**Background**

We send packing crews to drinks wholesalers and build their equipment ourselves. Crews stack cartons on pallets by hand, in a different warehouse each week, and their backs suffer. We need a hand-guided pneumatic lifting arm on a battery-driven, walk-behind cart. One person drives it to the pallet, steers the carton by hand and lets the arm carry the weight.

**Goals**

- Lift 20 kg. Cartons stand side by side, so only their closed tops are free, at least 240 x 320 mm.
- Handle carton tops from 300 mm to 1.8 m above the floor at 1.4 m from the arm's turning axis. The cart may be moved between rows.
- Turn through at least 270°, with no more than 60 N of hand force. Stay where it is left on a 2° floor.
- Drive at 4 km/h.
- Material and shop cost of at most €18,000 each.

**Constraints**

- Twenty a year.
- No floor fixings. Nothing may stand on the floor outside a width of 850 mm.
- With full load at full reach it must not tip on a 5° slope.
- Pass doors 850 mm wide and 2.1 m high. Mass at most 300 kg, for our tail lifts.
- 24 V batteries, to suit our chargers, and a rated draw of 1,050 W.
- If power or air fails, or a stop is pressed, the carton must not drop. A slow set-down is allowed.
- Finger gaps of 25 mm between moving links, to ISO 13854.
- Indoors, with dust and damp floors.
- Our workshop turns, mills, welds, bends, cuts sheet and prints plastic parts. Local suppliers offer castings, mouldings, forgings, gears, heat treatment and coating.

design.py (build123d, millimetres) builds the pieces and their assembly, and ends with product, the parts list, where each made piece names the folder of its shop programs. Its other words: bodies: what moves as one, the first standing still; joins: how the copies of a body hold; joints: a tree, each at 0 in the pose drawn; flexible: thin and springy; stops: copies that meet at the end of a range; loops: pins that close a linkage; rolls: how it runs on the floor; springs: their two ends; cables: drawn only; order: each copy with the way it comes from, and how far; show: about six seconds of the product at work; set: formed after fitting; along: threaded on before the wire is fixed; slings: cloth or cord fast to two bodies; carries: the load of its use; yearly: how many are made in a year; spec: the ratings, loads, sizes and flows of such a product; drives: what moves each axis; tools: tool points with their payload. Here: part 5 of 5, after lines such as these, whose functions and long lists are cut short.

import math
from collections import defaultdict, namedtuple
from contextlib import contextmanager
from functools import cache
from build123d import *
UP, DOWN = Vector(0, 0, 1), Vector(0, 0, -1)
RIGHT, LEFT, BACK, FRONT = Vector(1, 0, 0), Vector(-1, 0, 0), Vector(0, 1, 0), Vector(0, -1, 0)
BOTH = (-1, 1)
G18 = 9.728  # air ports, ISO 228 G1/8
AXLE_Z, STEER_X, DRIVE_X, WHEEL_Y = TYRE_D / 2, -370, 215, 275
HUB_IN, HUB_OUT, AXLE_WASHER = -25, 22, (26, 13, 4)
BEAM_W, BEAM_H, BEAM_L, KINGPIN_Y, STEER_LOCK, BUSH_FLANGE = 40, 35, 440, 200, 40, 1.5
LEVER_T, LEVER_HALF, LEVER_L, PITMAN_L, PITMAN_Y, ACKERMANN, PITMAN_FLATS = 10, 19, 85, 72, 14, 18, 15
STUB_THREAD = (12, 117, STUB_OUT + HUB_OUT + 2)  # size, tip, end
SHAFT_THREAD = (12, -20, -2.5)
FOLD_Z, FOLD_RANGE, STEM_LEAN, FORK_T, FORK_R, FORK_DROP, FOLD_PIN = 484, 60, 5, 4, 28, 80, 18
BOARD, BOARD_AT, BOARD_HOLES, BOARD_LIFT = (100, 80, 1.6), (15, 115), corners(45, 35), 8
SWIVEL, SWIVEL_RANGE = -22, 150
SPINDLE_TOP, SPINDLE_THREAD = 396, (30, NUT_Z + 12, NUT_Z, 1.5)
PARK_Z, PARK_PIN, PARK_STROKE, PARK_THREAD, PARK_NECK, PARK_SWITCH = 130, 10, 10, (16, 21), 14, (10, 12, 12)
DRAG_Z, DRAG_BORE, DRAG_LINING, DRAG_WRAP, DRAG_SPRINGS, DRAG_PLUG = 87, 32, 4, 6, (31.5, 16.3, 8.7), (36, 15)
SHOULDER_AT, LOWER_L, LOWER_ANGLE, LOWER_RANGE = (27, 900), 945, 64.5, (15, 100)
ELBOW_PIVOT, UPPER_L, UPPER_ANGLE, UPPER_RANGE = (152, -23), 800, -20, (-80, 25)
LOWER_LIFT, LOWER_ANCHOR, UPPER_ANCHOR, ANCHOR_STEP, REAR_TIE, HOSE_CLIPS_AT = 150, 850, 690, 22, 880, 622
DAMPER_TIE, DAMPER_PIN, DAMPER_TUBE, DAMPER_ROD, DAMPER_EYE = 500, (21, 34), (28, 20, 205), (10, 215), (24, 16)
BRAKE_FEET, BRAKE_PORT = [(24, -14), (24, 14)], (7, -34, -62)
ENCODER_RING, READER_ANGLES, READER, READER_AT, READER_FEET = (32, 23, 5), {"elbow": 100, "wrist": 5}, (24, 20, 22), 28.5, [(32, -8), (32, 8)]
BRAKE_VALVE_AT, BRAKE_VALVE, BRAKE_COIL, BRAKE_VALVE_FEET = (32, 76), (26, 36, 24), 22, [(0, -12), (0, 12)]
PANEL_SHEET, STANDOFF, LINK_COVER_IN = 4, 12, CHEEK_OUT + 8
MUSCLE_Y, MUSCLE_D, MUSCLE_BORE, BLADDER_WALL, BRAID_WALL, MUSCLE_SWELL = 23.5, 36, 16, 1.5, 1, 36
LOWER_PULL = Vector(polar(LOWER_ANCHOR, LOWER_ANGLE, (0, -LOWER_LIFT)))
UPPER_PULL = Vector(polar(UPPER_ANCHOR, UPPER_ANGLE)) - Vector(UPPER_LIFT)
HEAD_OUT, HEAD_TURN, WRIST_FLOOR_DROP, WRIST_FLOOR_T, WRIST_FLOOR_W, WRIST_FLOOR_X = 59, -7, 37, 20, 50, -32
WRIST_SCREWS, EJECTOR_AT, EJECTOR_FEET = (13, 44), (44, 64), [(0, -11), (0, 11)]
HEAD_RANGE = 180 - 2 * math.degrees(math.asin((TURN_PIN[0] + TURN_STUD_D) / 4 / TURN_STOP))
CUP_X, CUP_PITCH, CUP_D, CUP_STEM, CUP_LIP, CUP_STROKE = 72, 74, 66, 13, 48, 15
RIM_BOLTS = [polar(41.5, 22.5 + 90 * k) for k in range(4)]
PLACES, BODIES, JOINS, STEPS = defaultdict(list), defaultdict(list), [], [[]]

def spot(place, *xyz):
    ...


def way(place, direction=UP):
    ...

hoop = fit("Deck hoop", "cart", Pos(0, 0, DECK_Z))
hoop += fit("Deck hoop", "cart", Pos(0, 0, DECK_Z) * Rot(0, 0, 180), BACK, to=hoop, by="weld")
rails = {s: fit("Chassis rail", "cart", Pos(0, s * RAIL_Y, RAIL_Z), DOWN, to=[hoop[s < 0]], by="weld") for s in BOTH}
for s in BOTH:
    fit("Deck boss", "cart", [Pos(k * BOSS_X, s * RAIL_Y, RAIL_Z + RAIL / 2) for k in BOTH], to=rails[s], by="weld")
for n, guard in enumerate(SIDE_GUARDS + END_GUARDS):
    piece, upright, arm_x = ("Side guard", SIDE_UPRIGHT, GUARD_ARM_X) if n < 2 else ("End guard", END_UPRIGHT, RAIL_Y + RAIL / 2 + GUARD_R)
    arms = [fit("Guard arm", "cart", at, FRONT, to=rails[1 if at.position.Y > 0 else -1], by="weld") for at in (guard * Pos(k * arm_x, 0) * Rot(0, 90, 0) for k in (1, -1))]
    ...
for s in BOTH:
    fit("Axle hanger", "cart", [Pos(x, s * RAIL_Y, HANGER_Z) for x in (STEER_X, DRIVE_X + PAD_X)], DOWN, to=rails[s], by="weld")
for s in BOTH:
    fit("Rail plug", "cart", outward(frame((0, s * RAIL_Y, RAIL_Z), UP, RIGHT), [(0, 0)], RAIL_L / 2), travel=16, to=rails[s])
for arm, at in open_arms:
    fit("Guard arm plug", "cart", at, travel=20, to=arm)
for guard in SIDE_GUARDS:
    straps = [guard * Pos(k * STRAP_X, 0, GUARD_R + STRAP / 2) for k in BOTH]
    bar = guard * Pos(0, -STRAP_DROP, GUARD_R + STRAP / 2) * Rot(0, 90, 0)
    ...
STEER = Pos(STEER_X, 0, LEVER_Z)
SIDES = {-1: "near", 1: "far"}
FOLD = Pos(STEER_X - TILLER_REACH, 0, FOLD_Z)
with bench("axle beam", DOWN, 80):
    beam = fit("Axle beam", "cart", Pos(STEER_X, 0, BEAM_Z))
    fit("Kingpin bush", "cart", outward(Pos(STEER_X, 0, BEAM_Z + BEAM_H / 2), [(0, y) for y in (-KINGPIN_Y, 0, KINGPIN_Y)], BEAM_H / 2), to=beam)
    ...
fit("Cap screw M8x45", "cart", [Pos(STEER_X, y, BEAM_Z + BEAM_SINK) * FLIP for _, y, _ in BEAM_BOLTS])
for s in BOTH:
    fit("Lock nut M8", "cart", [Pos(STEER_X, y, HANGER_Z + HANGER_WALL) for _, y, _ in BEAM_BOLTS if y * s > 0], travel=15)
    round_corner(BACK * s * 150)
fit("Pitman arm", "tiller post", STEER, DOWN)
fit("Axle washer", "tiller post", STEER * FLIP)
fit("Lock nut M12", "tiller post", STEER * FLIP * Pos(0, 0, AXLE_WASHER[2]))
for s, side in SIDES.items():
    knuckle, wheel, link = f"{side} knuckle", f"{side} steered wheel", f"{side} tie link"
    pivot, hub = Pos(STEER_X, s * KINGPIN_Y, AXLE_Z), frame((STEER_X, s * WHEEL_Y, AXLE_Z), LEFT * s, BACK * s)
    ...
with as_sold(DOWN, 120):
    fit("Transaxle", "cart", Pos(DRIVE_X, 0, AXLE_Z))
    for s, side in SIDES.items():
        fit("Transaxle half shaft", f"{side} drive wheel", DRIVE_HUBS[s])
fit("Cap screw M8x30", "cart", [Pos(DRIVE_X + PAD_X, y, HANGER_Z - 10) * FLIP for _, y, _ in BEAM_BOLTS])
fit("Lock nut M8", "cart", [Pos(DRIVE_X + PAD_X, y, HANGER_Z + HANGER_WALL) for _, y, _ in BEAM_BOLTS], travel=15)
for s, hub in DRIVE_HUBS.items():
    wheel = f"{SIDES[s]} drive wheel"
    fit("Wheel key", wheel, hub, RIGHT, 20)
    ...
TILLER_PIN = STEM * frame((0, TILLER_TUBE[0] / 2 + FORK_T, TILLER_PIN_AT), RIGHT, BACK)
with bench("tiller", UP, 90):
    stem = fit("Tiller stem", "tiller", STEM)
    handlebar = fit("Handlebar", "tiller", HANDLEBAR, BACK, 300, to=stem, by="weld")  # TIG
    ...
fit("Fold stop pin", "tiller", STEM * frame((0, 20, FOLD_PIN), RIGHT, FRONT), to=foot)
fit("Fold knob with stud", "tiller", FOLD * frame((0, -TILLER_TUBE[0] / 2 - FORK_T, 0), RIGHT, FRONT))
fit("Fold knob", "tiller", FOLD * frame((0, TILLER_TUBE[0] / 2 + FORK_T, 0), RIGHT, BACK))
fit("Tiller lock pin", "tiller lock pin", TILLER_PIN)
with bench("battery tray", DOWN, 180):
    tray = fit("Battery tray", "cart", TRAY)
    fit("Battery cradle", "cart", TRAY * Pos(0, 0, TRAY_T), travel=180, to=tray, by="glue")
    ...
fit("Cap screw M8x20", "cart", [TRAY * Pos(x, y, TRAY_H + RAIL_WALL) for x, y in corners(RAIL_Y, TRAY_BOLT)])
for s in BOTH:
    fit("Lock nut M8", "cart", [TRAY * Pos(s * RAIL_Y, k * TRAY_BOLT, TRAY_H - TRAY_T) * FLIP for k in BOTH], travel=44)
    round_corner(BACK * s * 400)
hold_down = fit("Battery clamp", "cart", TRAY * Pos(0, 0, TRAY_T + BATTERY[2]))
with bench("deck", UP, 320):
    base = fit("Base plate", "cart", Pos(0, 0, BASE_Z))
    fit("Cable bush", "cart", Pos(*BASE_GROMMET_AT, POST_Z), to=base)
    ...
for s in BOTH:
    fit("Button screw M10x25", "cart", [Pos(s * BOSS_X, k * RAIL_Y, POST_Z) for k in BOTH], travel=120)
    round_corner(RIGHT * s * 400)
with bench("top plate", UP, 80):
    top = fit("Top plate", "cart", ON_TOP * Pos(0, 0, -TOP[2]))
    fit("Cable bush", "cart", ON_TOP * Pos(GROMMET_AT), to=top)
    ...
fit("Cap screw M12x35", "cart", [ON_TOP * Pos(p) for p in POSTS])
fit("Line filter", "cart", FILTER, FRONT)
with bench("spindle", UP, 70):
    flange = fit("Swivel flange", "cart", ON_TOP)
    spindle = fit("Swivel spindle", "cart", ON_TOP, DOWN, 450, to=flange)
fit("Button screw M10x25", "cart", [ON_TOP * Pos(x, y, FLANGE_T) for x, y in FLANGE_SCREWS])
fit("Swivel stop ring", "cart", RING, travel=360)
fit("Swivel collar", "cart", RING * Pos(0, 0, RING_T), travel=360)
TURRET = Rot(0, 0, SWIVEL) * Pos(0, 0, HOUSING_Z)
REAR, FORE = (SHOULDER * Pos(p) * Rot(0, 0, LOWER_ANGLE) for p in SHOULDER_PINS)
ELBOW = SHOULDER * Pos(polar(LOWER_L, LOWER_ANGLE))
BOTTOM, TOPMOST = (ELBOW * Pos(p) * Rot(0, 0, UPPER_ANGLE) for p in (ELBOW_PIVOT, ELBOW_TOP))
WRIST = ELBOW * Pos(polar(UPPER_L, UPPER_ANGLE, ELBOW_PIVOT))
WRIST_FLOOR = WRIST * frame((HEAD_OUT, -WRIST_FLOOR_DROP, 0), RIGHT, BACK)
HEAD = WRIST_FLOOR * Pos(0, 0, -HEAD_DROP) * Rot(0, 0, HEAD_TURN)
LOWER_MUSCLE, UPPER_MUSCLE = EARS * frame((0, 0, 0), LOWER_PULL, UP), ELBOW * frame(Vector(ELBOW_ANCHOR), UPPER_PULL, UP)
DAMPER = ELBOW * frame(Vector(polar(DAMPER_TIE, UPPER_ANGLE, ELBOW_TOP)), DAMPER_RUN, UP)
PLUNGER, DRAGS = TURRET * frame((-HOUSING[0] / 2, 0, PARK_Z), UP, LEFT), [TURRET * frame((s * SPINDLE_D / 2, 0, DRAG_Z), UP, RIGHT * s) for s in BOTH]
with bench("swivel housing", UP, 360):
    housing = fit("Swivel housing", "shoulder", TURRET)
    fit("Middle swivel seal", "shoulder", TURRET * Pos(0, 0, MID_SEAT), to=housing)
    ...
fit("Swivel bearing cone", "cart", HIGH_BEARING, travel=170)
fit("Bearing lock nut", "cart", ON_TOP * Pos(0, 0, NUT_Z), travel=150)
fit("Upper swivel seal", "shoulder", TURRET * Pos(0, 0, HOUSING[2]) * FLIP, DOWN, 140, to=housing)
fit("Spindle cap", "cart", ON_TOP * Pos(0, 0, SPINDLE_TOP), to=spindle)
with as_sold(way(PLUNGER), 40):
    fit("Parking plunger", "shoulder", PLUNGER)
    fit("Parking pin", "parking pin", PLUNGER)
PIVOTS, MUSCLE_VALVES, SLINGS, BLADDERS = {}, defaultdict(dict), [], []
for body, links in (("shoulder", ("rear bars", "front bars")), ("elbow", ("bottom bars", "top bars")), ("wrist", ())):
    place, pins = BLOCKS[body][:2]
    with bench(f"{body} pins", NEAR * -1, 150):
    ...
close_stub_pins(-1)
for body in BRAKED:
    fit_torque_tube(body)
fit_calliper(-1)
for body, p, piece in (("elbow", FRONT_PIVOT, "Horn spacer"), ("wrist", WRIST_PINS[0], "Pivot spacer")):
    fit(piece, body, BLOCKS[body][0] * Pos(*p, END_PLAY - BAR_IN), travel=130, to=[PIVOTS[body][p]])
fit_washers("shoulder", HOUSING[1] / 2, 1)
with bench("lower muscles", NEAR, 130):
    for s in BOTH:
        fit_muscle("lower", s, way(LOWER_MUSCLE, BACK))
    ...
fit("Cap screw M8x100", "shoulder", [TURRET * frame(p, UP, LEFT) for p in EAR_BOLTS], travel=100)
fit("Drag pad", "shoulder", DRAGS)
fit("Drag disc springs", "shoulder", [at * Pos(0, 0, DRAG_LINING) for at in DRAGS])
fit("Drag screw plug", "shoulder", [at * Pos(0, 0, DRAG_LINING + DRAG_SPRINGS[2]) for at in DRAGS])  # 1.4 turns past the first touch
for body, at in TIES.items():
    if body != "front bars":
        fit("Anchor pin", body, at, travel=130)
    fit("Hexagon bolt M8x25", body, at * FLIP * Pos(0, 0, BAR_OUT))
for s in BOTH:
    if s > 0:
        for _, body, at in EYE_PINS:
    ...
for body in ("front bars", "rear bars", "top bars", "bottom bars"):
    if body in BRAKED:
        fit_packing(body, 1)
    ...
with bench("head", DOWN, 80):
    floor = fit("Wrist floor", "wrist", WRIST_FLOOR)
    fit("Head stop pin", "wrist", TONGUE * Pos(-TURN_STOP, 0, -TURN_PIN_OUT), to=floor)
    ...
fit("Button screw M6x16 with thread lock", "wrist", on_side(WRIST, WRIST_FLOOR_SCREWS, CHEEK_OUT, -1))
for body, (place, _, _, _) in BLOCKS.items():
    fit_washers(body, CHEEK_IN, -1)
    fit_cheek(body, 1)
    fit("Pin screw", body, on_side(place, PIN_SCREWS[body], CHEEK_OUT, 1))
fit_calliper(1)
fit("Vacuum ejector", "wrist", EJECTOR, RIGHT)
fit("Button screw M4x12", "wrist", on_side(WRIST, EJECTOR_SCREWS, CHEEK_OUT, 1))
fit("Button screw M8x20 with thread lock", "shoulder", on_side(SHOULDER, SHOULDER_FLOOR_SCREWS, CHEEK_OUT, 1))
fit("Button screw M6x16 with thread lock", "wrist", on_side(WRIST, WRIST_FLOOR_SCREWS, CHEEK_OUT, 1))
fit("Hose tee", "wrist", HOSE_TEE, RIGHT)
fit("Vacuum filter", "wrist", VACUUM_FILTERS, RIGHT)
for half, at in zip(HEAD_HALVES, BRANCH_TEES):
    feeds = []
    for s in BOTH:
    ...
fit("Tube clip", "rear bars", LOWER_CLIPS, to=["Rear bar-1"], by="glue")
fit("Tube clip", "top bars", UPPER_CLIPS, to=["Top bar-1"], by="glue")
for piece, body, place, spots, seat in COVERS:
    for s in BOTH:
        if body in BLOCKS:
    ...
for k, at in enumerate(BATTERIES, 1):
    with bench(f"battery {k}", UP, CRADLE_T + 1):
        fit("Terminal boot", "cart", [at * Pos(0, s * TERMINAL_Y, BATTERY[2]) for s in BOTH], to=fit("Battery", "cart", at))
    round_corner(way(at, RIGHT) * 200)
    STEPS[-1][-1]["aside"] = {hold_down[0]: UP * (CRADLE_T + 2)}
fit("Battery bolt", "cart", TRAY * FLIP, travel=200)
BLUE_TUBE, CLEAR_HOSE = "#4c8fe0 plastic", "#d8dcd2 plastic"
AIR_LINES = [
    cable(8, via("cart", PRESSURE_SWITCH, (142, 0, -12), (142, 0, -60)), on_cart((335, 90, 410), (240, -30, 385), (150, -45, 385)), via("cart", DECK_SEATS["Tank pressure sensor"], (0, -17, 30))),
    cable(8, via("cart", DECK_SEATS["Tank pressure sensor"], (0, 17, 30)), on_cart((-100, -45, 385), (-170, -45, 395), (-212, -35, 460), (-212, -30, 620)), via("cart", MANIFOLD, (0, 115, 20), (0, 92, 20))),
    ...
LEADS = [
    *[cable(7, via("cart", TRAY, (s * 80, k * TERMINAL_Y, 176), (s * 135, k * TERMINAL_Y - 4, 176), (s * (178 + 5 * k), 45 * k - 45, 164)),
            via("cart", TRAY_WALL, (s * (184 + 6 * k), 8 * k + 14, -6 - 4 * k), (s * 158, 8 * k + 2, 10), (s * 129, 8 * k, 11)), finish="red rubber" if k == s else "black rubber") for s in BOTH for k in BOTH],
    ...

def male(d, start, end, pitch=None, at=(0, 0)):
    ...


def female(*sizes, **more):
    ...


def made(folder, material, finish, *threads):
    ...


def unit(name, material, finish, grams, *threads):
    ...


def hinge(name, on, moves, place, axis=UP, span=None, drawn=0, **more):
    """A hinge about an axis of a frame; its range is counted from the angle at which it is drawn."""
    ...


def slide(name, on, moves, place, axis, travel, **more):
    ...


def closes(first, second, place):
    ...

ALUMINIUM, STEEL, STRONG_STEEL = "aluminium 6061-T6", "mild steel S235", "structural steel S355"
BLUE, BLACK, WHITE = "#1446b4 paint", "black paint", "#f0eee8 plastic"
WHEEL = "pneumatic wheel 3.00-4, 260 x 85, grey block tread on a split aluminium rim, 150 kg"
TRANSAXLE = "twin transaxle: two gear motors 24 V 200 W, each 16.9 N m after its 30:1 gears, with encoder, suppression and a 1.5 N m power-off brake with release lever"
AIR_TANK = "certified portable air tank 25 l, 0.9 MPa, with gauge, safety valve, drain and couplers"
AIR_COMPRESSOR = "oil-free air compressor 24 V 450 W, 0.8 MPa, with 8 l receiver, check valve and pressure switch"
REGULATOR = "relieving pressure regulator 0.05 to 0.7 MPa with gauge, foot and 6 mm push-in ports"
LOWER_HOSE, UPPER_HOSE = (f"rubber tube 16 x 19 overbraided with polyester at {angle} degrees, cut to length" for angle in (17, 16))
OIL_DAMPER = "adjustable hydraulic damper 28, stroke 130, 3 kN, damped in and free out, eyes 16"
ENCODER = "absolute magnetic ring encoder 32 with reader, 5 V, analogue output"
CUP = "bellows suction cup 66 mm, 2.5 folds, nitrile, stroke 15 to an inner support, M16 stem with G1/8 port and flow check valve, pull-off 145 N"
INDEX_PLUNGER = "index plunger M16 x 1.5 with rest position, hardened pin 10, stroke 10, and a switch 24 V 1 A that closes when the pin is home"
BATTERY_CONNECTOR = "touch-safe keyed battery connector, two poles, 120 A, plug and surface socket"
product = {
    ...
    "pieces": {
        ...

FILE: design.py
        "Lashing bow": made("lashing_bow", STEEL, BLUE),
        "Side bar hanger": made("side_bar_hanger", ALUMINIUM, "aluminium"),
        "Side bar": made("side_bar", "stainless steel 303", "stainless steel"),
        "Battery tray": made("battery_tray", STEEL, BLACK),
        "Battery cradle": made("battery_cradle", "rubber EPDM", "black rubber"),
        "Battery clamp": made("battery_clamp", STEEL, BLACK),
        "Counterweight plate": made("counterweight_plate", STEEL, BLACK),
        "Axle beam": made("axle_beam", STEEL, BLACK),
        "Stub axle": made("stub_axle", "steel C45", "blackened steel", male(*STUB_THREAD)),
        "Kingpin": made("kingpin", "steel C45", "blackened steel"),
        "Steering arm": made("steering_arm", STRONG_STEEL, "blackened steel"),
        "Steering shaft": made("steering_shaft", "alloy steel 42CrMo4", BLACK, male(*SHAFT_THREAD)),
        "Pitman arm": made("pitman_arm", STRONG_STEEL, "blackened steel"),
        "Tie link": made("tie_link", STEEL, "blackened steel"),
        "Tiller tube": made("tiller_tube", STRONG_STEEL, BLACK),
        "Tiller fork": made("tiller_fork", STRONG_STEEL, BLACK),
        "Stem foot": made("stem_foot", ALUMINIUM, BLACK),
        "Tiller stem": made("tiller_stem", ALUMINIUM, "aluminium"),
        "Handlebar": made("handlebar", ALUMINIUM, "aluminium"),
        "Upper tiller shell": made("upper_tiller_shell", "PA12", BLUE),
        "Lower tiller shell": made("lower_tiller_shell", "PA12", BLUE),
        "Base plate": made("base_plate", STEEL, "zinc steel"),
        "Frame post": made("frame_post", "aluminium 6063-T6", "aluminium"),
        "Top plate": made("top_plate", STEEL, "zinc steel"),
        "Valve panel": made("valve_panel", STEEL, BLACK),
        "Controller board": made("controller_board", "FR4", "green plastic"),
        "Board cover": made("board_cover", "PA12", "dark grey plastic"),
        "Stop button bracket": made("stop_button_bracket", "steel DC01", "yellow paint"),
        "Cable guide": made("cable_guide", "steel DC01", BLACK),
        "Swivel flange": made("swivel_flange", "steel C45", "blackened steel"),
        "Swivel spindle": made("swivel_spindle", "alloy steel 42CrMo4", "steel", male(*SPINDLE_THREAD)),
        "Swivel stop ring": made("swivel_stop_ring", STRONG_STEEL, "zinc steel"),
        "Swivel collar": made("swivel_collar", "stainless steel 303", "stainless steel"),
        "Drag pad": made("drag_pad", "phenolic laminate", "brown plastic"),
        "Swivel housing": made("swivel_housing", ALUMINIUM, "aluminium"),
        "Shoulder floor": made("shoulder_floor", ALUMINIUM, "aluminium"),
        "Anchor ear": made("anchor_ear", ALUMINIUM, "aluminium"),
        "Shoulder cheek": made("shoulder_cheek", ALUMINIUM, "aluminium"),
        "Elbow cheek": made("elbow_cheek", ALUMINIUM, "aluminium"),
        "Wrist cheek": made("wrist_cheek", ALUMINIUM, "aluminium"),
        "Rear bar": made("rear_bar", ALUMINIUM, "aluminium"),
        "Front bar": made("front_bar", ALUMINIUM, "aluminium"),
        "Bottom bar": made("bottom_bar", ALUMINIUM, "aluminium"),
        "Top bar": made("top_bar", ALUMINIUM, "aluminium"),
        "Pivot pin": made("pivot_pin", "hardened shaft steel", "ground steel"),
        "Anchor pin": made("anchor_pin", "hardened shaft steel", "ground steel"),
        "Stub pin": made("stub_pin", "hardened shaft steel", "ground steel"),
        "Pivot spacer": made("pivot_spacer", "acetal (POM)", "white plastic"),
        "Horn spacer": made("horn_spacer", "acetal (POM)", "white plastic"),
        "Yoke spacer": made("yoke_spacer", "acetal (POM)", "white plastic"),
        "Ear spacer": made("ear_spacer", "acetal (POM)", "white plastic"),
        "Damper spacer": made("damper_spacer", "acetal (POM)", "white plastic"),
        "Short eye spacer": made("short_eye_spacer", "acetal (POM)", "white plastic"),
        "Long eye spacer": made("long_eye_spacer", "acetal (POM)", "white plastic"),
        "Middle spacer": made("middle_spacer", "acetal (POM)", "white plastic"),
        "Stop stud": made("stop_stud", "steel C45", "blackened steel"),
        "Brake sector": made("brake_sector", "wear steel 450 HB", "blackened steel"),
        "Shoulder brake sector": made("shoulder_brake_sector", "wear steel 450 HB", "blackened steel"),
        "Torque tube": made("torque_tube", STRONG_STEEL, "blackened steel"),
        "Torque arm": made("torque_arm", STRONG_STEEL, "blackened steel"),
        "Reach horn": made("reach_horn", "wear steel 450 HB", "blackened steel"),
        "Reach cam": made("reach_cam", "wear steel 450 HB", "blackened steel"),
        "Panel bracket": made("panel_bracket", ALUMINIUM, "aluminium"),
        "Wrist button bracket": made("wrist_button_bracket", "aluminium 6063-T6", "yellow paint"),
        "Shoulder cover": made("shoulder_cover", "ABS", WHITE),
        "Elbow cover": made("elbow_cover", "ABS", WHITE),
        "Elbow lid": made("elbow_lid", "ABS", WHITE),
        "Wrist cover": made("wrist_cover", "ABS", WHITE),
        "Lower link cover": made("lower_link_cover", "ABS", WHITE),
        "Upper link cover": made("upper_link_cover", "ABS", WHITE),
        "Muscle yoke": made("muscle_yoke", ALUMINIUM, "aluminium"),
        "Ported muscle cap": made("ported_muscle_cap", ALUMINIUM, "aluminium"),
        "Closed muscle cap": made("closed_muscle_cap", ALUMINIUM, "aluminium"),
        "Ported eye cap": made("ported_eye_cap", ALUMINIUM, "aluminium"),
        "Closed eye cap": made("closed_eye_cap", ALUMINIUM, "aluminium"),
        "Muscle ferrule": made("muscle_ferrule", "aluminium 5052-H32", "aluminium") | {"set": True},
        "Wrist floor": made("wrist_floor", ALUMINIUM, "aluminium"),
        "Head tongue": made("head_tongue", STRONG_STEEL, "zinc steel"),
        "Head spindle": made("head_spindle", "alloy steel 42CrMo4", "zinc steel"),
        "Cushion seat": made("cushion_seat", "stainless steel 303", "stainless steel"),
        "Cup plate": made("cup_plate", ALUMINIUM, "aluminium"),
        "Grip bar": made("grip_bar", ALUMINIUM, "aluminium"),
        "Cap screw M3x6": {"bought": "ISO4762 M3x6", "finish": "zinc steel"},
        "Cap screw M6x12": {"bought": "ISO4762 M6x12", "finish": "zinc steel"},
        "Cap screw M8x20": {"bought": "ISO4762 M8x20", "finish": "zinc steel"},
        "Cap screw M8x30": {"bought": "ISO4762 M8x30", "finish": "zinc steel"},
        "Cap screw M8x35": {"bought": "ISO4762 M8x35", "finish": "zinc steel"},
        "Cap screw M8x45": {"bought": "ISO4762 M8x45", "finish": "zinc steel"},
        "Cap screw M8x100": {"bought": "ISO4762 M8x100", "finish": "zinc steel"},
        "Cap screw M12x35": {"bought": "ISO4762 M12x35", "finish": "zinc steel"},
        "Cap screw M12x210": {"bought": "ISO4762 M12x210", "finish": "zinc steel"},
        "Button screw M4x8": {"bought": "ISO7380 M4x8", "finish": "zinc steel"},
        "Button screw M4x12": {"bought": "ISO7380 M4x12", "finish": "zinc steel"},
        "Button screw M4x30": {"bought": "ISO7380 M4x30", "finish": "zinc steel"},
        "Button screw M4x40": {"bought": "ISO7380 M4x40", "finish": "zinc steel"},
        "Button screw M6x16 with thread lock": {"bought": "ISO7380 M6x16", "finish": "zinc steel"},
        "Button screw M6x25": {"bought": "ISO7380 M6x25", "finish": "zinc steel"},
        "Button screw M6x45": {"bought": "ISO7380 M6x45", "finish": "zinc steel"},
        "Button screw M8x20 with thread lock": {"bought": "ISO7380 M8x20", "finish": "zinc steel"},
        "Button screw M10x25": {"bought": "ISO7380 M10x25", "finish": "zinc steel"},
        "Hexagon bolt M8x20": {"bought": "ISO4017 M8x20", "finish": "zinc steel"},
        "Hexagon bolt M8x25": {"bought": "ISO4017 M8x25", "finish": "zinc steel"},
        "Lock nut M4": {"bought": "ISO10511 M4"},
        "Lock nut M6": {"bought": "ISO7040 M6"},
        "Lock nut M8": {"bought": "ISO7040 M8"},
        "Lock nut M12": {"bought": "ISO7040 M12"},
        "Battery bolt": {"bought": "ISO4762 M8x190"},
        "Countersunk screw M6x40": {"bought": "ISO10642 M6x40"},
        "Shell screw": {"bought": "TAPPING 4.2x38"},
        "Washer M8": {"bought": "ISO7089 M8"},
        "Steering stop pin": unit("hardened dowel pin 8 m6 x 24, steel, ISO 8734", "hardened steel, 60 HRC", "ground steel", 9.4),
        "Fold stop pin": unit("hardened dowel pin 6 m6 x 40, steel, ISO 8734", "hardened steel, 60 HRC", "ground steel", 8.8),
        "Head stop pin": unit("hardened dowel pin 8 m6 x 50, steel, ISO 8734", "hardened steel, 60 HRC", "ground steel", 19.6),
        "Wheel bearing outer ring": {"bought": "BEARING 6004"},
        "Wheel bearing inner ring": {"bought": "BEARING 6004"},
        "Pin screw": unit("button head screw M6 x 12 with captive 18 mm washer, thread lock", "steel", "zinc steel", 6.5, male(6, 0, -10.4)),
        "Stub pin screw": unit("button head screw M6 x 12 with captive 26 mm washer, thread lock", "steel", "zinc steel", 10, male(6, 0, -10.4)),
        "Kingpin screw": unit("hexagon screw M8 x 16 with captive 28 mm washer, thread lock", "steel", "zinc steel", 23, male(8, 0, -13.5)),
        "Tie link screw": unit("socket shoulder bolt, shoulder 10 x 10, thread M8 x 13, thread lock", "steel", "blackened steel", 21, male(8, -10, -23)),
        "Wheel key": unit("round-ended feather key 6 x 6, 32 long, DIN 6885", "steel", "steel", 8.7),
        "Axle washer": unit("hardened heavy washer 13 x 26 x 4", "steel", "zinc steel", 12),
        "Wheel bearing spacer": unit("steel spacer sleeve 20 x 26 x 23", "steel", "zinc steel", 38),
        "Kingpin bush": unit("flanged plain bush 20 x 23 x 16.5, flange 30, plastic", "filled pa6 with solid lubricant", "dark grey plastic", 3),
        "Tie link bush": unit("flanged plain bush 10 x 12 x 9, flange 18, plastic", "filled pa6 with solid lubricant", "dark grey plastic", 0.7),
        "Yoke bush": unit("wrapped composite bush 16 x 18 x 15", "bronze", "bronze", 6),
        "Needle bearing": unit("full complement drawn cup needle bearing HN1612, 16 x 22 x 12", "bearing steel", "bright steel", 14),
        "Thrust washer": unit("plastic thrust washer 16 x 30 x 1.5", "filled pa6 with solid lubricant", "dark grey plastic", 1.1),
        "Pivot shim": unit("steel shim ring 16 x 30 x 0.2, chosen at assembly in steps of 0.05", "steel", "bright steel", 0.8),
        "Head bush": unit("plain bush 16 x 18 x 5.5, plastic", "filled pa6 with solid lubricant", "dark grey plastic", 0.4),
        "Tongue post": unit("steel spacer sleeve 6.4 x 12 x 20", "steel", "zinc steel", 12.7),
        "Torque arm spacer": unit("steel spacer sleeve 8.4 x 16 x 6", "steel", "zinc steel", 6.9),
        "Swivel bearing cup": unit("taper roller bearing 32006, 30 x 55 x 17", "bearing steel", "ground steel", 56),
        "Swivel bearing cone": unit("taper roller bearing 32006, 30 x 55 x 17", "bearing steel", "ground steel", 114),
        "Lower swivel bearing cup": unit("taper roller bearing 32007, 35 x 62 x 18", "bearing steel", "ground steel", 72),
        "Lower swivel bearing cone": unit("taper roller bearing 32007, 35 x 62 x 18", "bearing steel", "ground steel", 152),
        "Bearing lock nut": unit("self-locking slotted nut GUK M30 x 1.5", "steel", "zinc steel", 60, female(30, 0, 10.5, 1.5)),
        "Lower swivel seal": unit("rotary shaft seal 45 x 62 x 7, type A, nbr", "rubber NBR", "black rubber", 9),
        "Middle swivel seal": unit("rotary shaft seal 35 x 47 x 7, type A, nbr", "rubber NBR", "black rubber", 6),
        "Upper swivel seal": unit("rotary shaft seal 28 x 55 x 8, type A, nbr", "rubber NBR", "black rubber", 12),
        "Spindle cap": unit("dipped vinyl end cap for 28 mm rod", "TPE", "#2850b8 plastic", 20),
        "Drag disc springs": unit("four disc springs 31.5 x 16.3 x 1.75, DIN 2093 A, in series on a hardened washer, 10.8 high when free, 3.9 kN", "spring steel", "blackened steel", 36),
        "Drag screw plug": unit("hexagon socket screw plug M36 x 1.5, 15 long, thread lock", "steel", "blackened steel", 92, male(DRAG_PLUG[0], 0, DRAG_PLUG[1])),
        "Parking plunger": unit(INDEX_PLUNGER, "steel", "blackened steel", 42, male(PARK_THREAD[0], 0, -PARK_THREAD[1])),
        "Parking pin": unit(INDEX_PLUNGER, "steel", "blackened steel", 78),
        "Stop sleeve": unit("urethane buffer sleeve 22 x 16 x 14, 95 Shore A", "TPU", "black plastic", 3),
        "Swivel peg sleeve": unit("urethane buffer sleeve 28 x 22 x 18, 95 Shore A", "TPU", "black plastic", 5),
        "Cover standoff": unit("hexagon spacer M4, 12 long, with 6 mm stud", "brass", "nickel", 5, male(4, 0, -6), female(4, STANDOFF, STANDOFF - 8)),
        "Board standoff": unit("hexagon spacer M3, 8 long, with 6 mm stud", "brass", "brass", 1.7, male(3, 0, -6), female(3, BOARD_LIFT, BOARD_LIFT - 6)),
        "Pot magnet": unit("neodymium pot magnet 16 x 4.5 with stud M4, 90 N", "steel", "nickel", 7, male(4, 0, -6)),
        "Magnet disc": unit("self-adhesive steel disc 18 x 1 with rim, for a 16 mm pot magnet", "steel", "zinc steel", 2.8),
        "Rail plug": unit("ribbed insert for square tube 30 x 3", "LDPE", "black plastic", 5),
        "Guard arm plug": unit("soft end plug for round tube 19 x 1.5", "TPE", "black plastic", 2),
        "Tiller tube plug": unit("soft end plug for round tube 30 x 2", "TPE", "black plastic", 4),
        "Cable bush": unit("push-in cable grommet for a 40 mm hole", "TPE", "black plastic", 5),
        "Tube clip": unit("self-adhesive cable clip 15 x 15", "PA6", "black plastic", 2.2),
        "P-clip": unit("nylon P-clip for 6 mm cable, hole for M4", "PA6", "white plastic", 0.7),
        "Tyre": unit(WHEEL, "rubber", "#a9aca8 rubber", 1080),
        "Wheel rim": unit(WHEEL, "aluminium", "aluminium", 200, *[male(6, 4, -2, at=p) for p in RIM_BOLTS]),
        "Steered wheel disc": unit(WHEEL, "aluminium", BLACK, 310, *[female(6, 4, -2, at=p) for p in RIM_BOLTS]),
        "Drive wheel disc": unit(WHEEL, "aluminium", BLACK, 420, *[female(6, 4, -2, at=p) for p in RIM_BOLTS]),
        "Transaxle": unit(TRANSAXLE, "aluminium", BLACK, 10500),
        "Transaxle half shaft": unit(TRANSAXLE, "steel", "steel", 380, male(12, HUB_OUT - 2, 42)),
        "Battery": unit("sealed lead battery U1, 12 V 35 Ah", "ABS", "black plastic", 10500),
        "Terminal boot": unit("insulating boot for a battery terminal", "TPE", "black rubber", 3),
        "Battery socket": unit(BATTERY_CONNECTOR, "PC", "grey plastic", 60),
        "Battery plug": unit(BATTERY_CONNECTOR, "PC", "grey plastic", 45),
        "Fold knob with stud": unit("fluted knob 52 with steel stud M10 x 52", "PA6", "#1238c8 plastic", 90, male(10, -32, -52)),
        "Fold knob": unit("fluted knob 52 with brass bush M10", "PA6", "#1238c8 plastic", 60, female(10, 0, 18)),
        "Tiller lock pin": unit("ball-lock pin 8 mm, grip 40", "stainless steel", "blackened steel", 46),
        "Tiller grip": unit("handlebar grip 22 x 115, grey", "rubber", "#8b8b88 rubber", 60),
        "Throttle lever": unit("hold-to-run throttle lever with Hall sensor, clamp for 22 mm bar", "PA6", "dark grey plastic", 45),
        "Speed dial": unit("knob potentiometer 10k, bush M10 x 0.75", "PA6", "#1238c8 plastic", 18, male(10, 0, -10, 0.75)),
        "Speed dial nut": unit("panel nut M10 x 0.75", "brass", "nickel", 1.4, female(10, 0, 2.5, 0.75)),
        "Key switch": unit("key switch 12 mm, 24 V 1 A, with key", "zinc", "chrome", 22, male(12, 0, -10, 1)),
        "Key switch nut": unit("hex lock nut M12x1, 15 across flats, 2.5 high", "brass", "nickel", 1.7, female(12, 0, 2.5, 1)),
        "Direction switch": unit("toggle switch 12 mm, forward, off and reverse, 24 V 1 A", "zinc", "chrome", 18, male(12, 0, -10, 1)),
        "Direction switch nut": unit("hex lock nut M12x1, 15 across flats, 2.5 high", "brass", "nickel", 1.7, female(12, 0, 2.5, 1)),
        "Air tank": unit(AIR_TANK, "steel", "#eceef6 paint", 7000),
        "Tank foot": unit(AIR_TANK, "rubber", "black rubber", 30, female(8, 0, 14)),
        "Tank manifold": unit(AIR_TANK, "brass", "brass", 330),
        "Tank gauge": unit(AIR_TANK, "steel", BLACK, 60),
        "Tank gauge dial": unit(AIR_TANK, "aluminium", "white paint", 4),
        "Compressor receiver": unit(AIR_COMPRESSOR, "steel", "#173a28 paint", 5400),
        "Compressor foot": unit(AIR_COMPRESSOR, "rubber", "black rubber", 30, female(8, 0, 14)),
        "Compressor motor": unit(AIR_COMPRESSOR, "steel", BLACK, 4800),
        "Compressor pump": unit(AIR_COMPRESSOR, "aluminium", "aluminium", 1900),
        "Compressor end bell": unit(AIR_COMPRESSOR, "aluminium", "aluminium", 500),
        "Compressor pressure switch": unit(AIR_COMPRESSOR, "PA6", "black plastic", 450),
        "Line filter": unit("in-line air filter for 6 mm tube, 5 um", "PC", "white plastic", 8),
        "Pressure regulator": unit(REGULATOR, "aluminium", "aluminium", 170),
        "Regulator knob": unit(REGULATOR, "acetal (POM)", "black plastic", 30),
        "Regulator gauge": unit(REGULATOR, "steel", BLACK, 60),
        "Regulator gauge dial": unit(REGULATOR, "aluminium", "white paint", 4),
        "Shut-off valve": unit("finger shut-off valve 2/2 for 6 mm tube", "PA6", "black plastic", 32),
        "Shut-off valve knob": unit("finger shut-off valve 2/2 for 6 mm tube", "PA6", "red plastic", 8),
        "Cart driver": unit("brushed traction motor controller 24 V, 50 A in two channels of equal current, with ramps, brake output, throttle, direction and charger inputs", "aluminium", BLACK, 450),
        "Fuse block": unit("fuse block with minus bus, fuses 50 A, 30 A and 3 A, 32 V", "PA6", "black plastic", 130),
        "Battery fuse": unit("covered holder with strip fuse 100 A, 32 V", "PA6", "black plastic", 35),
        "Main switch": unit("rotary battery isolator switch 32 V 100 A, surface mounted", "PA6", "red plastic", 95),
        "Charge socket": unit("boxed charging socket, XLR 3 pin, 24 V 8 A, with drive inhibit and fuse 10 A", "PA6", "black plastic", 45),
        "Muscle air filter": unit("air filter 5 um with foot, push-in inlet and two outlets for 6 mm tube", "PC", "white plastic", 22),
        "Cord grip": unit("screw-down cable clamp for 5 mm cable", "PA6", "black plastic", 6),
        "Contactor": unit("DC contactor 24 V 80 A, coil 3 W", "PA6", "black plastic", 110),
        "Valve manifold": unit("manifold with two pneumatic solenoid valves 3/2, 24 V DC 2 W, one closed and one open at rest, manual overrides, push-in ports, silencer", "aluminium", "aluminium", 290),
        "Blocking valves": unit("block of two pneumatic solenoid valves 2/2, 24 V DC 2 W, shut at rest and tight both ways, hand vents, push-in ports", "aluminium", "aluminium", 290),
        "Proportional regulator": unit("proportional pressure regulator 0 to 0.6 MPa, 24 V 3 W, 0 to 5 V, with pressure sensor, holds its outlet without power", "aluminium", "light grey plastic", 250),
        "Buffer module": unit("capacitor buffer module 24 V 2 A, 1 kJ, charges at 0.5 A", "aluminium", "dark grey paint", 500),
        "Tilt switch": unit("tilt switch, all round, opens at 4 degrees, 5 V", "PA6", "black plastic", 40),
        "Tank pressure sensor": unit("in-line pressure sensor 0 to 1 MPa, 5 V, push-in ports for 8 mm tube", "PA6", "black plastic", 50),
        "Emergency stop button": unit("emergency stop button 22 mm, 40 mm head, twist release, 2 NC, one-piece", "PA6", "red plastic", 56, male(22, 0, -13, 1.5)),
        "Stop button nut": unit("fixing nut M22 x 1.5", "PA6", "grey plastic", 2, female(22, 0, 6, 1.5)),
        "Wrist stop button": unit("emergency stop button 16 mm, 29 mm head, twist release, 2 NC, one-piece", "PA6", "red plastic", 18, male(16, 0, -12, 1)),
        "Wrist button nut": unit("fixing nut M16 x 1", "PA6", "grey plastic", 0.7, female(16, 0, 5, 1)),
        "Lower muscle bladder": unit(LOWER_HOSE, "rubber EPDM", "black rubber", 75),
        "Lower muscle braid": unit(LOWER_HOSE, "fabric", "#c9c3b4 fabric", 40),
        "Upper muscle bladder": unit(UPPER_HOSE, "rubber EPDM", "black rubber", 75),
        "Upper muscle braid": unit(UPPER_HOSE, "fabric", "#c9c3b4 fabric", 40),
        "Hose-burst valve": unit("push-in branch tee G1/8, 6 mm tube, with hose-burst check valve and sealing ring", "brass", "nickel", 22, male(G18, 0, -6)),
        "Hose-burst elbow": unit("push-in elbow G1/8, 6 mm tube, with hose-burst check valve and sealing ring", "brass", "nickel", 19, male(G18, 0, -6)),
        "Brake calliper": unit("wedge disc brake calliper, spring applied, released by 0.5 MPa, 7.5 kN on a 4 mm disc, sintered pads 22 x 40", "aluminium", "dark grey paint", 900, *[female(8, 0, -16, at=p) for p in BRAKE_FEET]),
        "Brake valve": unit("pneumatic solenoid valve 3/2 with quick exhaust and silencer, 24 V DC 2 W, venting at rest, one inlet and two outlets for 4 mm tube", "aluminium", "aluminium", 110, *[female(4, 0, -8, at=p) for p in BRAKE_VALVE_FEET]),
        "Shoulder load pin": unit("load measuring pin 16 x 75 with keeper flag, 10 kN, amplifier 5 V", "stainless steel", "stainless steel", 140),
        "Elbow load pin": unit("load measuring pin 16 x 140 with keeper flag, 10 kN, amplifier 5 V", "stainless steel", "stainless steel", 240),
        "Damper tube": unit(OIL_DAMPER, "steel", BLACK, 400),
        "Damper rod": unit(OIL_DAMPER, "steel", "chrome", 150),
        "Encoder ring": unit(ENCODER, "steel", "blackened steel", 14),
        "Encoder reader": unit(ENCODER, "aluminium", BLACK, 30, *[female(4, 0, -8, at=p) for p in READER_FEET]),
        "Vacuum ejector": unit("multistage vacuum ejector 100 l/min with silencer, non-return valve, vacuum switch and release valve 24 V 1 W", "PA6", "light grey plastic", 160, *[female(4, 0, -10, at=p) for p in EJECTOR_FEET]),
        "Hose tee": unit("push-in reducing tee, 10 mm to two 6 mm", "PA6", "dark grey plastic", 10),
        "Vacuum filter": unit("in-line vacuum filter for 6 mm tube, 10 um", "PC", "white plastic", 8),
        "Suction cup stem": unit(CUP, "aluminium", "aluminium", 50, male(16, 0, CUP_STEM, 1.5), female(G18, CUP_STEM, CUP_STEM - 8)),
        "Suction cup": unit(CUP, "rubber NBR", "black rubber", 24),
        "Rear head edging": unit("soft self-adhesive rubber edge trim 16 x 10 for 5 mm sheet, 438 long", "rubber EPDM", "black rubber", 67),
        "Front head edging": unit("soft self-adhesive rubber edge trim 16 x 10 for 5 mm sheet, 270 long", "rubber EPDM", "black rubber", 39),
        "Cup nut": unit("thin nut M16 x 1.5, 24 across flats", "brass", "nickel", 15, female(16, 0, 6, 1.5)),
        "Branch tee": unit("push-in union tee for 6 mm tube", "PA6", "white plastic", 6),
        "Cup branch": unit("push-in corner branch G1/8, two ports for 6 mm tube, swivelling", "PA6", "white plastic", 10, male(G18, 0, -6)),
        "Vacuum tube": unit("polyurethane tube 6 x 4, blue, cut to length", "TPU", BLUE_TUBE, 1.1) | {"flexible": True},
        "Cup elbow": unit("compact push-in elbow G1/8, 6 mm tube, swivelling", "PA6", "white plastic", 8, male(G18, 0, -6)),
        "Rubber cushion": unit("rubber cushion ring 38 x 14, 12 high when free", "rubber NR", "black rubber", 14),
        "Cushion washer": unit("large washer 8.4 x 38 x 3", "steel", "zinc steel", 25),
        "Head grip": unit("handlebar grip 22 x 115, black", "rubber", "black rubber", 60),
        "Vacuum lever switch": unit("lever with microswitch, clamp for 22 mm bar", "PA6", "black plastic", 45),
        "Lift rocker": unit("thumb rocker with Hall sensor, sprung to the middle, clamp for 22 mm bar", "PA6", "black plastic", 30),
    },
    "bodies": dict(BODIES),
    "joins": JOINS,
    "joints": [
        hinge("swivel", "cart", "shoulder", TURRET, UP, (-SWIVEL_RANGE, SWIVEL_RANGE), SWIVEL, holds_by=["Drag pad-1", "Swivel spindle-1"]),
        slide("parking lock", "shoulder", "parking pin", PLUNGER, DOWN, PARK_STROKE, after={"swivel": -SWIVEL}),
        # The lower link comes all the way down only with the upper link low; with that level, the reach stop ends its travel at 54 degrees.
        hinge("shoulder", "shoulder", "rear bars", REAR, UP, LOWER_RANGE, LOWER_ANGLE, after={"elbow": -62 - UPPER_ANGLE}),
        hinge("shoulder front pivot", "shoulder", "front bars", FORE),
        hinge("elbow levelling", "rear bars", "elbow", ELBOW),
        hinge("elbow", "elbow", "bottom bars", BOTTOM, UP, UPPER_RANGE, UPPER_ANGLE),
        hinge("elbow top pivot", "elbow", "top bars", TOPMOST),
        hinge("wrist levelling", "bottom bars", "wrist", WRIST),
        # The head has its whole turn until the upper link rises by 10 degrees, with the cups 1.6 m up. Above that it turns at least 75 degrees each way before a grip or its switch touches a bottom bar.
        hinge("head turn", "wrist", "head", WRIST_FLOOR, UP, (-HEAD_RANGE, HEAD_RANGE), HEAD_TURN, holds_by="hand"),
        hinge("lower muscle swing", "shoulder", "lower muscle anchor", LOWER_MUSCLE),
        hinge("upper muscle swing", "elbow", "upper muscle anchor", UPPER_MUSCLE),
        *[{"name": f"{link} muscle stroke", "type": "slide", "on": f"{link} muscle anchor", "moves": f"{link} muscle end", "at": spot(place, pull.length, 0), "axis": way(place, RIGHT)}
          for link, place, pull in (("lower", LOWER_MUSCLE, LOWER_PULL), ("upper", UPPER_MUSCLE, UPPER_PULL))],
        hinge("damper swing", "top bars", "damper tube", DAMPER),
        {"name": "damper stroke", "type": "slide", "on": "damper tube", "moves": "damper rod", "at": spot(DAMPER, DAMPER_TUBE[2], 0), "axis": way(DAMPER, RIGHT)},
        hinge("steering", "cart", "tiller post", STEER, UP, (-STEER_LOCK, STEER_LOCK), holds_by="hand"),
        # The pin holds the tiller upright. With it drawn, the two knobs squeeze both fork plates onto the foot, which holds the folded tiller's own weight.
        slide("tiller lock", "tiller post", "tiller lock pin", TILLER_PIN, UP, 60, loose=True),
        hinge("tiller fold", "tiller post", "tiller", FOLD, FRONT, (0, FOLD_RANGE), holds_by=["Stem foot-1", "Tiller fork-1"]),
        *[joint for s, side in SIDES.items() for joint in (
            hinge(f"{side} kingpin", "cart", f"{side} knuckle", STEER * Pos(0, s * KINGPIN_Y)),
            hinge(f"{side} tie link", "tiller post", f"{side} tie link", STEER * Pos(PITMAN_L, s * PITMAN_Y)),
            hinge(f"{side} steered wheel", f"{side} knuckle", f"{side} steered wheel", Pos(STEER_X, s * WHEEL_Y, AXLE_Z), BACK),
            hinge(f"{side} drive wheel", "cart", f"{side} drive wheel", Pos(DRIVE_X, s * WHEEL_Y, AXLE_Z), BACK))],
    ],
    "loops": [
        closes("front bars", "elbow", FORE * Pos(LOWER_L, 0)),
        closes("top bars", "wrist", TOPMOST * Pos(UPPER_L, 0)),
        closes("lower muscle end", "front bars", FORE * Pos(LOWER_ANCHOR, 0)),
        closes("upper muscle end", "bottom bars", BOTTOM * Pos(UPPER_ANCHOR, 0)),
        closes("damper rod", "wrist", WRIST * Pos(DAMPER_PIN)),
        *[closes(f"{side} tie link", f"{side} knuckle", STEER * Pos(LEVER_L, s * (KINGPIN_Y - ACKERMANN))) for s, side in SIDES.items()],
    ],
    "stops": [
        *[{"joint": "swivel", "at": s * SWIVEL_RANGE - SWIVEL, "between": ["Swivel peg sleeve-1", "Swivel stop ring-1"]} for s in BOTH],
        *[{"joint": "parking lock", "at": at, "between": ["Parking pin-1", "Parking plunger-1"]} for at in (0, PARK_STROKE)],
        {"joint": "shoulder", "at": LOWER_RANGE[0] - LOWER_ANGLE, "between": ["Rear bar-1", "Stop sleeve-2"]},
        {"joint": "shoulder", "at": LOWER_RANGE[1] - LOWER_ANGLE, "between": ["Rear bar-1", "Stop sleeve-1"]},
        {"joint": "elbow", "at": UPPER_RANGE[0] - UPPER_ANGLE, "between": ["Top bar-1", "Stop sleeve-3"]},
        {"joint": "elbow", "at": UPPER_RANGE[1] - UPPER_ANGLE, "between": ["Bottom bar-1", "Stop sleeve-3"]},
        *[{"joint": "head turn", "at": s * HEAD_RANGE - HEAD_TURN, "between": [turn_stud[0], "Head stop pin-1"]} for s in BOTH],
        *[{"joint": "steering", "at": s * STEER_LOCK, "between": ["Pitman arm-1", f"Steering stop pin-{k}"]} for k, s in enumerate(BOTH, 1)],
        *[{"joint": "tiller fold", "at": at, "between": ["Fold stop pin-1", "Tiller fork-1"]} for at in (0, FOLD_RANGE)],
    ],
    "slings": SLINGS,
    "springs": BLADDERS,
    # A solenoid valve beside the callipers closes them without waiting for the long tube to empty; the one on the panel lies in series with it.
    # If a carton tears off, the damper (set to 2 kN at 0.1 m/s; 14 N at the head at 0.3 m/s) holds the upper link to 80 degrees a second. The encoders close both brakes
    # once the head passes 0.8 m/s, and it stops 100 to 210 higher.
    "drives": [
        {"joint": "shoulder", "by": ["Lower muscle bladder-1", "Closed muscle cap-1"], "rated": 400, "peak": 780, "speed": 40, "brake": True},
        {"joint": "elbow", "by": ["Upper muscle bladder-1", "Closed eye cap-1"], "rated": 240, "peak": 380, "speed": 40, "brake": True},
        *[{"joint": f"{side} drive wheel", "by": ["Transaxle-1", f"Transaxle half shaft-{k}"], "rated": 16.9, "peak": 38, "speed": 522, "brake": True} for k, side in enumerate(SIDES.values(), 1)],
    ],

    # The cart has no outriggers; the reach stop keeps the head within 1605 of the swivel, and the controller brakes just short of it, and at 500 from the swivel.
    # At the reach stop it takes 325 to 350 N on the head to tip the cart, or with 20 kg a slope of 7 degrees (19 when empty). The muscles can't pull so hard:
    # the controller lifts no more than 215 N, and a comparator cuts both pressures when the load pins read 520 N m together, which is 220 to 250 N there.
    # If the cart leans by 4 degrees, the tilt switch sounds the buzzer and has the carton let down.
    # The cups rise to 2030 above the floor, and come down to 205; to 300 between 1260 and 1555 from the swivel, to 420 at 1200, and to 670 at 1000.
    # The cart travels only with the parking pin home, the head within 700 of the swivel, the boom's brakes shut and the vacuum off. Its wheels then stay down
    # to 4.5 m/s2; the driver's ramps give 1, a turn at full lock and speed 1.6, and a stop on both brakes 2.6.
    "tools": [{"on": "Cup plate-1", "at": spot(HEAD, 0, 0, -CUP_LIP), "payload_kg": 20}],
    "carries": [{"on": ["Cup plate-1"], "newtons": 200}],
    "rolls": {"along": [1, 0, 0], "wheels": [["near steered wheel", "Tyre-1"], ["far steered wheel", "Tyre-2"], ["near drive wheel", "Tyre-3"], ["far drive wheel", "Tyre-4"]]},
    # Rails: two 12 V 35 Ah batteries, each on its own plug and in series through a 100 A fuse, give 24 V to the main switch and the fuse block on 16 mm2 leads.
    #   The charge socket has its own 10 A fuse, and leads to the battery side of the main switch and to the minus bus, so the machine charges switched off.
    #     Its third pin goes to the cart driver and stops travel.
    #   24 V 50 A: contactor, cart driver, one cable to both traction motors (each 10.5 A, 24 A peak), their brakes and encoders; key, direction switch, speed dial
    #     and throttle by the tiller cable.
    #   24 V 30 A: the compressor (22 A), through its own pressure switch.
    #   24 V 3 A: the controller board, its vacuum valve, and by the deck cable the buffer module.
    #   24 V 0.8 A, from the board through both stop buttons in series: both brake valves, both proportional regulators, blocking valves, the ejector's release valve,
    #     and, by the shoulder cable through the parking switch, the contactor's coil.
    #   5 V 0.15 A, from the board: tilt switch and tank pressure sensor by the deck cable; the shoulder's load pin by the shoulder cable; both angle encoders, the elbow's
    #     load pin, vacuum switch, grip lever and lift rocker by the boom cable. Its twelve cores are looped from each to the next, and also reach the elbow's brake valve,
    #     the release valve and the wrist's stop button. The rocker raises or lowers both pressures, to take a carton's weight up or to set it down.
    #     The lever lets a carton go only when the load pins show that it is set down.
    # Either stop button stops travel and closes the brakes. The blocking valves shut the air in the muscles, which go on carrying the load, so the head doesn't sink.
    # The vacuum valve is open at rest, and the tank feeds the ejector for 3 minutes; a cup that lifts shuts its own valve. If the batteries fail, the buffer module keeps
    # board, buzzer and valves alive for a minute. Then, or when the tank falls to 0.6 MPa, the buzzer sounds and a carton that is held is let down slowly.
    # Air: compressor, pressure sensor, tank (0.8 MPa), regulator (0.65 MPa), filter, proportional regulators (0 to 0.6 MPa), blocking valves, hose-burst valves, muscles;
    #   and tank, line filter, shut-off valve, second regulator (0.55 MPa), valve manifold, brake valve and callipers, and the ejector, which draws the eight cups.
    "cables": AIR_LINES + LEADS,
    "order": STEPS[0],
    "show": [
        {"move": {"swivel": -20, "shoulder": -44, "elbow": -48, "head turn": 30}, "seconds": 1.5},
        {"move": {"shoulder": 10, "elbow": 0}, "seconds": 1.4},
        {"move": {"swivel": 70, "head turn": -60}, "seconds": 2},
        {"move": {"shoulder": -20, "elbow": -45}, "seconds": 1.2},
        {"move": {"swivel": -SWIVEL, "shoulder": 20, "elbow": -48, "head turn": 0}, "seconds": 1.2},
        {"move": {"parking lock": PARK_STROKE}, "seconds": 0.3},
        {"move": {"roll": -300}, "seconds": 1.1},
        {"move": {"steering": 25}, "seconds": 0.5},
    ],
    "spec": {"grams": 235000, "volts": 24, "watts": 1050,
             "flows": [{"of": "air", "bar": 6, "in": spot(valves[-1], 0, 0, 5), "out": spot(place, 400, 0, -MUSCLE_Y), "bore": 3}
                       for valves, place in ((MUSCLE_VALVES["lower"], LOWER_MUSCLE), (MUSCLE_VALVES["upper"], UPPER_MUSCLE))]},
}
